To: design team
Subject: kick-off, divided 50 mL reagent reservoir

Bench biologists filling plates with multichannel pipettes often need two reagents in the same stroke. We want a disposable open reservoir with two compartments, used by hand on a bench and thrown away. It is a cheap consumable, so cost comes first. Volume is 1,000,000 a year.

**It must work with**
- Pipette tips at 9 mm pitch: a row of 4 in one compartment, 8 in the other, or 12 across both at once. A tip is about 1 mm across at its end and 3.5 mm across 20 mm higher.
- At least 0.5 mm clearance lengthwise on each side of every tip at the floor.

**Targets**
- Working fill: 15 mL on the 4-tip side and 35 mL on the 8-tip side.
- No mixing at working fill when tilted 6 degrees in any direction.
- No more than 0.5 mL left behind in either compartment.
- Footprint within 165 x 95 mm, height within 32 mm.
- Empty mass 18 g at most.
- Five packed together stand no taller than 65 mm, and come apart easily by hand.
- Withstands 2 N from tips touching the floor and a 5 N finger squeeze when carried full.
- The user can judge the volume by eye, and can pour leftovers into a beaker in a narrow stream.

**Environment**
- Water-based reagents, dilute ethanol and bleach, at 0 to 60 °C.
- Some packs are gamma-sterilised at 25 to 40 kGy. No autoclaving.

We have a plastics shop with moulding, sheet forming, die cutting, welding and clean packing. Toolmakers, resin and film suppliers and a contract steriliser are on call.

**Design reasoning**

**What the tips and the liquid demand**

The twelve-tip row fixes the layout. The outer tip centres are 99 mm apart, so the compartments lie in line, and whatever separates them must pass between the fourth and fifth tips. At the floor that gap is 9 - 1 = 8 mm. Twenty millimetres higher it is 9 - 3.5 = 5.5 mm.

The mechanical loads are small. Body and fill weigh 64 g, or 0.63 N. The harder cases are a tilted, full reservoir and a stack that jams.

**One trough with a fold, or two troughs**

Two separate troughs side by side would keep the reagents well apart. But each needs a rim, and a formed rim here is about 3.3 mm wide at its narrowest. Two make 6.6 mm, which does not fit in the 5.5 mm gap. I use one trough with a hollow fold across it. The fold is the same skin as the floor and walls, so there is no joint to leak.

The trough is 112 x 48 mm at the rim and 27 mm deep. A 30 mm wide trough would save bench space, but its liquid would stand over 20 mm deep. With the same margin above the liquid, the rim would pass the 32 mm height limit.

**Where the divider stands, and how steep it is**

The divider is centred 20 mm from the middle. The two working fills then stand within about 0.4 mm of each other, so a row of twelve dips almost evenly. At 18 mm the row would be centred in the body, but the levels would differ by about 1.4 mm. I accept a row that sits 2 mm off centre.

Its sides slope 5.5 degrees, a value squeezed from both directions:
- At 8 degrees the fold would be 7.5 mm wide at the channel floor, leaving 0.25 mm beside each tip. At 5.5 degrees it is 5.8 mm wide and leaves about 1.1 mm, before its foot is rounded.
- At 3 degrees, nested 0.5 mm walls would wedge at 0.5 / tan 3° = 9.5 mm pitch. Five would stand 28 + 4 x 9.5 = 66 mm, over the limit.

The crest has a 1 mm radius and stands at 21.5 mm, 6.5 mm below the rim. The section under it is about 744 mm². Over mean lengths of 72.8 and 32.8 mm, that gives 54 and 24 mL before liquid crosses.

**Keeping the reagents apart on a tilt**

At 35 mL the long side's surface is 5.8 mm below the crest. The worst tilt is diagonal, toward the short end. The far end of the crest is 38 mm along and 22 mm across from the middle of that surface, or 44 mm away. The angle is atan(5.8 / 44) = 7.5 degrees.

**Getting the last drops out**

A flat floor 40 mm wide and 70 mm long, with tips held 0.5 mm off it, would strand 1.4 mL. Instead the floor is a V sloping 12 degrees into a round channel 3 mm wide and 1.3 mm deep. Liquid 0.5 mm deep in that channel has a section of 0.7 mm², so 70 mm holds 0.05 mL.

A 20 degree floor would drain faster, but it takes up room and lifts the liquid about 1.2 mm. The diagonal tilt limit would then drop just under 6 degrees.

**A skirt to stand on**

A V-bottomed trough cannot stand alone. The skin turns over at the rim and runs down as a tapered skirt, 127 x 65.5 mm at the foot, to a flat flange of 146 x 83 mm. The channel's underside hangs 0.5 mm above the bench, so the body rests on its flange and does not rock. If tips press hard, the channel comes to rest on the bench.

Thin flat skirt walls would flex under the fingers. Each wall is a panel sunk 1.5 mm, three times the skin thickness, between corner posts. Raised arched ribs, four on each long wall and one on each end, bring the surface back flush with the posts.

**Formed sheet or moulding**

Injection moulding would hold the wall thickness better and is a fair rival. It needs a costlier, high-pressure mould, and this body is one open skin with no fastenings or precise fits. I choose thermoforming: a hot sheet is drawn down over a raised tool and cut from the web in the same cycle.

The process asks for taper, round corners and stiffness from shape. The skirt has 8 degrees on the long walls and 5.5 on the ends. The trough has 10 and 5.5. The flat flange gives a clean trim line.

The material is high-impact polystyrene (HIPS), in white. It forms easily and tolerates the gamma dose and these dilute reagents. Polypropylene resists more solvents, but it shrinks more and needs a radiation-stabilised grade.

The sheet is 1.2 mm thick. Drawn to 2.3 times its area, it averages 0.5 mm. The footprint of 120 cm² x 1.2 mm x 1.05 g/cm³ gives 15 g; an even 0.5 mm skin comes to about 14 g. A 1.5 mm sheet would give 18.9 g and miss the mass limit.

**Stacks that come apart**

With 5.5 degree walls and a 0.5 mm skin, nested bodies would wedge at 0.5 / tan 5.5° = 5.2 mm pitch. Four low lugs at the foot of the corners stop them earlier, at about 7.4 mm. Each lug leans 7 degrees out from the long wall, so its top reaches 1.4 mm over the next body's opening before the edges are rounded.

That lean is an undercut of about 0.7 mm on the tool, once its edges are rounded. It is kept to one face of each short lug so that the warm skirt can spring over it.

**Pouring and reading**

A round-bottomed V notch runs diagonally through each corner of the rim. Its bottom is at 23.5 mm, 2 mm above the divider's crest. An overfilled compartment therefore crosses into its neighbour before it spills on the bench.

Formed lines on one side mark 3, 5, 15 and 35 mL in the long compartment and 1.5, 5 and 15 mL in the short one. Each is a shelf sunk 0.35 mm that falls 3 degrees toward the channel, so it drains.

**From roll to sealed pack**

The sheet is bought on the roll, and bags and cartons are bought too. There is nothing to assemble:
1. Form and trim.
2. Blow off dust with ionised air.
3. Inspect for pinholes and warp, and leak-test samples.
4. Nest with the dividers aligned.
5. Bag, seal and box.
6. Irradiate the sterile packs.

**Check against the brief**

- **Tip rows and clearance:** met as drawn, but not yet with forming tolerances. The channel floors are 30.5 and 70.5 mm long, and two places are tight. One is beside the divider, when the row of twelve is centred on it. Right on the floor, a 0.8 mm root radius would begin about 0.4 mm from the tip, 0.1 mm too near. The divider's root radius is therefore 0.6 mm, which leaves 1.12 - 0.91 x 0.6 = 0.57 mm. The other is the short compartment's end wall, when a row of four is centred in its channel. A 1 mm radius at the wall's foot would leave 0.35 mm; the 0.8 mm one leaves 1.26 - 0.91 x 0.8 = 0.53 mm. That is 0.03 mm over the limit, which shrinkage or a thick end wall could use up. Their spread must be worked out, and the short channel lengthened to suit. Tighter corners stretch the skin further, so the cut samples must include them.
- **Working fill, 15 and 35 mL:** met, with 24 and 54 mL to the crest.
- **6 degree tilt:** met, 7.5 degrees at the worst diagonal.
- **0.5 mL left behind:** 0.05 mL by geometry; clinging drops are to be tested.
- **Size:** met, 146 x 83 x 28 mm within 165 x 95 x 32 mm.
- **Mass:** met, 14 to 15 g against 18 g.
- **Five in 65 mm:** met, 28 + 4 x 7.4 = 58 mm. Easy separation is to be tested.
- **2 N and 5 N loads:** to be tested.
- **Reading volume:** not shown yet. Lines for small volumes alone would leave both working fills to guesswork. The long compartment therefore has one at 35 mL, 21.5 - 5.8 = 15.7 mm above the bench, and the short one has one at 15 mL, 0.4 mm lower. The model has no numerals beside them yet; these must be added, and the white lines tried by eye.
- **Pouring:** to be tested.
- **Reagents and gamma:** suitable by material; to be tested on formed bodies.
- **0 to 60 °C:** not shown. Polystyrene softens near 90 °C, but the thin skin's stiffness and creep at 60 °C, full and squeezed, must be worked out and tested.
- **Cost:** not costed. Sheet, scrap, cycle and tool must be priced against moulding at 1,000,000 a year.

The weak spots are these:
- The skin may thin to about 0.3 mm where it stretches most, an estimate to be checked on cut samples.
- A full hand grip will crease the skirt. This stays open: the buyer must say whether users will hold it so, which would call for deeper ribs.
- Stacked bodies touch round on round, on a slope of about 17 degrees. That needs friction of tan 17° = 0.3, so a hard push could make a lug slip. The push in packing must be worked out, and the lugs leaned further if it is too much.
- End or divider walls thicker than 0.7 mm would wedge before the lugs stop them. If cut samples show such walls, the lugs must be taller.
- The bodies nest only one way round.
- Both sides pour together, so one must be emptied by pipette first if the reagents are to stay separate.
- The flange does not match a microplate footprint, so a robot would need its own nest. This reservoir is for use by hand, so I design none.

design.py (build123d, millimetres) builds the pieces and their assembly, and ends with product, the parts list, where each made piece names the folder of its shop programs. Its other words: bodies: what moves as one, the first standing still; order: each copy with the way it comes from, and how far; yearly: how many are made in a year; spec: the ratings, loads, sizes and flows of such a product; fills: oil, gas, sand, potting or vacuum in a vessel, not drawn.

FILE: design.py
"""Divided reagent reservoir, 50 mL: one thermoformed skin of white polystyrene."""
from math import cos, radians, sin, tan

from build123d import *


LENGTH, WIDTH, HEIGHT, FLANGE_R = 146, 83, 28, 11
SHEET = 1.2  # gauge before forming, drawn out to 2.3 times its area
WALL = 0.5

# Skirt, at the bench: corner posts and ribs stand proud of four sunk panels.
SKIRT_L, SKIRT_W, SKIRT_DRAFT, END_DRAFT, POST_R = 127, 65.5, 8, 5.5, 3.5
PANEL_L, PANEL_W, RELIEF, FLANK = 89.5, 30, 1.5, 45
STEP_R, RIM_R, FOOT_R = 2, 1.4, 0.4
RIBS, RIB_PITCH, RIB_H, RIB_R, RIB_TAPER = 4, 21, 21, 7.5, 4  # the back wall's are the same
# Stacking lugs lean out from the long walls, so that the next flange lands on their tops before the tapers wedge.
LUG_L, LUG_W, LUG_H, LUG_OUT = 8, 8.5, 7.5, 0.2
LUG_LEAN, LUG_DRAFT, LUG_CORNER_R, LUG_R = 7, 1, 2.5, 0.8

# Trough, at the rim. Its compartments take 4 and 8 pipette tips at pitch 9, or 12 astride the divider.
TROUGH_L, TROUGH_W, TROUGH_R, SIDE_DRAFT = 112, 48, 3, 10
FLOOR_SLOPE, FLOOR_R = 12, 1  # V floor
CHANNEL_Z, CHANNEL_W, CHANNEL_R, CHANNEL_DRAFT = 1, 3, 1.3, 30  # gathers the last drops
# 35 + 15 mL stand 5.8 below the divider's crest
DIVIDER_X, DIVIDER_Z, CREST_R, FOLD_R = -20, 21.5, 1, 0.6  # FOLD_R rounds the divider's root, clear of the tips
ROOT_R = 0.8  # at the foot of the trough's walls and of the lugs
SPOUT_Z, SPOUT_SLOPE, SPOUT_R = 23.5, 50, 3.5
# Graduations are sunk as small shelves that fall toward the channel, so that they drain.
MARK_W, MARK_H, MARK_D, MARK_R, MARK_FALL, MARK_DRAFT = 3, 3, 0.35, 0.2, 3, 4
# Middle, length and levels of each compartment's lines: 3, 5, 15 and 35 mL, and 1.5, 5 and 15 mL
MARKS = [(17.5, 40, (4.9, 5.8, 9.2, 15.7)), (-37, 15, (5.1, 8, 15.3))]

CORNERS = [(1, 1), (-1, 1), (-1, -1), (1, -1)]


def slope(degrees):
    return tan(radians(degrees))


CHANNEL_APEX = CHANNEL_Z + CHANNEL_R - CHANNEL_R / sin(radians(CHANNEL_DRAFT))
CHANNEL_LIP = CHANNEL_APEX + CHANNEL_W / 2 / slope(CHANNEL_DRAFT)


def floor_y(z):
    """Half the width of the V floor at a level."""
    return CHANNEL_W / 2 + (z - CHANNEL_LIP) / slope(FLOOR_SLOPE)


def mark_at(z):
    """Y and Z of a graduation's inner corner, sunk into the floor or the wall at a level."""
    y, angle = min((floor_y(z), FLOOR_SLOPE), (TROUGH_W / 2 - (HEIGHT - z) * slope(SIDE_DRAFT), 90 - SIDE_DRAFT))
    return y + MARK_D * sin(radians(angle)), z - MARK_D * cos(radians(angle))


def creases(part, below=HEIGHT + 1):
    """The edges that are still sharp, between the flange and a level."""
    normals = {}
    for face in part.faces():
        for edge in face.edges():
            normals.setdefault(edge, []).append(face.normal_at(edge @ 0.5))
    return [edge for edge, n in normals.items() if WALL < (edge @ 0.5).Z < below and n[0].get_angle(n[-1]) > 5]


# Each feature is built at a depth t under the sheet's upper face: 0 for that face, WALL for the underside.

def rib(t):
    """An arched rib, lying on its wall."""
    with BuildPart() as arch:
        with BuildSketch():
            with BuildLine():
                top = CenterArc((0, RIB_H - RIB_R), RIB_R - t * slope(FLANK / 2), RIB_TAPER, 180 - 2 * RIB_TAPER)
                foot = (top @ 0).X + ((top @ 0).Y + RIB_R) * slope(RIB_TAPER)
                Polyline(top @ 1, (-foot, -RIB_R), (foot, -RIB_R), top @ 0)
            make_face()
        extrude(amount=RELIEF, taper=90 - FLANK)
    return arch.part


def lug(t):
    """A stacking lug that leans toward +Y."""
    with BuildPart() as step:
        with BuildSketch():
            Rectangle(LUG_L - 2 * t, LUG_W - 2 * t)
        extrude(amount=LUG_H - t)
        draft(step.faces().filter_by(Plane.XY, reverse=True).sort_by(Axis.Y)[:-1], Plane.XY, LUG_DRAFT)
        draft(step.faces().sort_by(Axis.Y)[-1], Plane.XY, -LUG_LEAN)
        fillet(step.edges().group_by(Axis.Z)[1], LUG_CORNER_R - t)
        fillet(step.edges().group_by(Axis.Z)[-1], LUG_R - t)
    return step.part


def skirt(t):
    """The drafted block with its corner posts, ribs and lugs."""
    x, y = SKIRT_L / 2 - t, SKIRT_W / 2 - t
    with BuildPart() as block:
        with BuildSketch():
            Rectangle(2 * x, 2 * y)
            for turn, out, span in ((90, y, PANEL_L), (0, x, PANEL_W)):
                mouth = span + 2 * (RELIEF / slope(FLANK) + t * slope(FLANK / 2))
                with PolarLocations(out - RELIEF / 2, 2, turn):
                    Trapezoid(mouth, RELIEF, FLANK, rotation=90, mode=Mode.SUBTRACT)
        extrude(amount=HEIGHT - t)
        draft(block.faces().filter_by(lambda f: abs(f.center().X) > x - 2 * RELIEF), Plane.XY, END_DRAFT)
        draft(block.faces().filter_by(lambda f: abs(f.center().Y) > y - 2 * RELIEF), Plane.XY, SKIRT_DRAFT)
        fillet(block.edges().group_by(Axis.Z)[1].sort_by_distance((0, 0, 0))[-4:], POST_R - t)
        # A row of ribs on each long wall, and one rib on each end.
        row = [Pos((i - (RIBS - 1) / 2) * RIB_PITCH, RELIEF - y) * Rot(X=90 - SKIRT_DRAFT) for i in range(RIBS)]
        end = Rot(Z=90) * Pos(0, RELIEF - x) * Rot(X=90 - END_DRAFT)
        with Locations([Rot(Z=turn) * place for turn in (0, 180) for place in (*row, end)]):
            add(rib(t))
        split(bisect_by=Plane.XY)
        fillet(creases(block.part, HEIGHT - 1), STEP_R)
        lug_x, lug_y = (SKIRT_L - LUG_L) / 2 + LUG_OUT, (SKIRT_W - LUG_W) / 2 + LUG_OUT
        with Locations([Pos(i * lug_x, j * lug_y) * Rot(Z=90 - 90 * j) for i, j in CORNERS]):
            add(lug(t))
        fillet(creases(block.part, HEIGHT - 1), ROOT_R + t)
    return block.part


def trough(t):
    """The room for the liquid: steep walls over a V floor with a channel."""
    rim = Plane.XY.offset(HEIGHT)
    with BuildPart() as room:
        with BuildSketch(rim):
            Rectangle(TROUGH_L + 2 * t, TROUGH_W + 2 * t)
        extrude(amount=-HEIGHT)
        draft(room.faces().filter_by(Axis.X), rim, -END_DRAFT)
        draft(room.faces().filter_by(Axis.Y), rim, -SIDE_DRAFT)
        fillet(room.edges().group_by(Axis.Z)[1], TROUGH_R + t)
        with BuildSketch(Plane.YZ) as vee:
            half = [(CHANNEL_W / 2, CHANNEL_LIP), (floor_y(HEIGHT), HEIGHT)]
            Polygon((0, CHANNEL_APEX), *half, *[(-y, z) for y, z in half[::-1]], align=None)
            fillet(vee.vertices().group_by(Axis.Y)[0], CHANNEL_R)
            fillet(vee.vertices().group_by(Axis.Y)[-2], FLOOR_R)
            offset(amount=t)
        extrude(amount=LENGTH, both=True, mode=Mode.INTERSECT)
        fillet(creases(room.part, DIVIDER_Z), ROOT_R + t)
    return room.part


def divider(t):
    """The fold across the trough, with its round crest."""
    with BuildPart() as fold:
        with BuildSketch(Plane.XZ):
            with BuildLine():
                crest = CenterArc((0, DIVIDER_Z - CREST_R), CREST_R - t, END_DRAFT, 180 - 2 * END_DRAFT)
                foot = (crest @ 0).X + (crest @ 0).Y * slope(END_DRAFT)
                Polyline(crest @ 1, (-foot, 0), (foot, 0), crest @ 0)
            make_face()
        extrude(amount=TROUGH_W / 2, both=True)
    return fold.part


def spout(t):
    """A V notch with a round bottom, along Y."""
    apex = SPOUT_Z + SPOUT_R - (SPOUT_R + t) / cos(radians(SPOUT_SLOPE))
    half = (HEIGHT + 1 - apex) / slope(SPOUT_SLOPE)
    with BuildPart() as notch:
        with BuildSketch(Plane.XZ) as vee:
            Polygon((0, apex), (half, HEIGHT + 1), (-half, HEIGHT + 1), align=None)
            fillet(vee.vertices().sort_by(Axis.Y)[0], SPOUT_R + t)
        extrude(amount=2 * half, both=True)
    return notch.part


def mark(length, t):
    """The room over a graduation's shelf, with its inner corner along X."""
    grow = 2 * t * slope(45 - MARK_DRAFT / 2)
    with BuildPart() as shelf:
        with BuildSketch(Plane.XY.offset(-t)), Locations((0, -MARK_W / 2)):
            SlotOverall(length + grow, MARK_W + grow)
        extrude(amount=MARK_H + t, taper=-MARK_DRAFT)
        fillet(shelf.edges().group_by(Axis.Z)[0], MARK_R + t)
    return shelf.part


def form(t):
    """All that lies under the formed sheet's face at depth t, on a plate; form(WALL) is the top of the forming tool."""
    with BuildPart() as body:
        add(skirt(t))
        add(trough(t), mode=Mode.SUBTRACT)
        # A spout runs diagonally through each corner; its shoulders and then the whole rim are rounded.
        with Locations([Pos(i * TROUGH_L / 2, j * TROUGH_W / 2) * Rot(Z=-45 * i * j) for i, j in CORNERS]):
            add(spout(t), mode=Mode.SUBTRACT)
        diagonal = body.edges().group_by(Axis.Z)[-1].filter_by(lambda e: abs(abs((e % 0.5).X) - abs((e % 0.5).Y)) < 0.01)
        fillet(diagonal.sort_by(SortBy.LENGTH)[-8:], SPOUT_R - t)
        fillet(creases(body.part), RIM_R - t)
        with Locations((DIVIDER_X, 0)):
            add(divider(t))
        fillet(creases(body.part), FOLD_R + t)
        with BuildSketch(Plane.XY.offset(WALL - t)):  # flange
            RectangleRounded(LENGTH - 2 * t, WIDTH - 2 * t, FLANGE_R - t)
        extrude(amount=-WALL)
        fillet(body.faces().filter_by(Plane.XY).sort_by(Axis.Z)[1].inner_wires()[0].edges(), FOOT_R + t)
        # Graduations, on the far side.
        for x, length, levels in MARKS:
            with Locations([Pos(x, *mark_at(z)) * Rot(X=MARK_FALL) for z in levels]):
                add(mark(length, t), mode=Mode.SUBTRACT)
    return body.part


def make_reservoir():
    with BuildPart() as reservoir:
        add(form(0))
        add(form(WALL), mode=Mode.SUBTRACT)
    return reservoir.part


if __name__ == "__main__":
    assembly = Compound(children=[
        Location((0, 0, 0)) * make_reservoir(),  # Reservoir-1
    ])

GRIP = [0, HEIGHT / 2 * slope(SKIRT_DRAFT) + RELIEF - SKIRT_W / 2, HEIGHT / 2]  # the middle of the front wall, where it hangs level
TIPS = [MARKS[0][0], 0, CHANNEL_Z]  # where a row of tips meets the long compartment's channel
EMPTY, LONG_FULL, FULL = 0.14, 0.48, 0.63  # weight in N: dry, with 35 mL in the long compartment, with 50 mL in both
PINCH, LIFT, DIP = 5, 30, HEIGHT - CHANNEL_Z  # squeeze of finger and thumb in N; travels

product = {
    "name": "Divided reagent reservoir, 50 mL",
    "yearly": 1000000,
    "pieces": {"Reservoir": {"folder": "reservoir", "material": "HIPS", "finish": "white plastic"}},
    "bodies": {"reservoir": ["Reservoir-1"]},
    "order": [{"put": ["Reservoir-1"]}],
    "fills": [{"in": "Reservoir-1", "of": "water", "litres": 0.05}],  # two separate reagents of 15 and 35 mL
    "spec": {
        "size": [LENGTH, WIDTH, HEIGHT],
        "grams": 14 + 50,  # the body and its fill
        "mates": [["Reservoir-1", "pitch 9"]],
        "wetted": ["Reservoir-1"],
        "meets": ["water", "ethanol", "bleach"],
        "range_c": [0, 60],
        "loads": [{"on": "Reservoir-1", "newtons": 2, "way": [0, 0, -1], "at": TIPS},
                  {"on": "Reservoir-1", "newtons": PINCH, "way": [0, 1, 0], "at": GRIP}],  # the thumb opposes it on the back wall
        "acts": [
            {"act": "lift", "mate": "stack of reservoirs", "from": 0, "to": LIFT, "grip": "Reservoir-1", "at": GRIP,
             "by": ["weight"], "curve": [[0, 0], [0.5, EMPTY], [LIFT, EMPTY]], "source": "worked"},
            {"act": "set down", "mate": "bench", "from": LIFT, "to": 0, "grip": "Reservoir-1", "at": GRIP,
             "by": ["weight"], "curve": [[LIFT, -EMPTY], [0.5, -EMPTY], [0, 0]], "source": "worked"},
            # The hand holds the pipette and sets the last force; the tips come out the same way, with none.
            {"act": "dip tips to the floor and withdraw", "mate": "tip 200", "from": 0, "to": DIP, "hold": "Reservoir-1", "at": TIPS,
             "by": ["tips on the channel"], "curve": [[0, 0], [DIP - 0.1, 0], [DIP, 2]], "source": "worked"},
            {"act": "carry filled", "mate": "bench", "from": 0, "to": LIFT, "grip": "Reservoir-1", "at": GRIP,
             "by": ["weight", "liquid"], "curve": [[0, 0], [0.5, FULL], [LIFT, FULL]], "source": "worked"},
            # The short compartment is emptied by pipette first. The curve is the weight held against degrees of tilt, without its torque
            {"act": "pour off at a corner", "mate": "waste beaker", "from": 0, "to": 90, "grip": "Reservoir-1", "at": GRIP, "by": ["weight", "liquid"],
             "curve": [[0, LONG_FULL], [10, LONG_FULL], [15, 0.38], [30, 0.2], [60, EMPTY], [90, EMPTY]], "source": "worked"},
        ],
    },
}
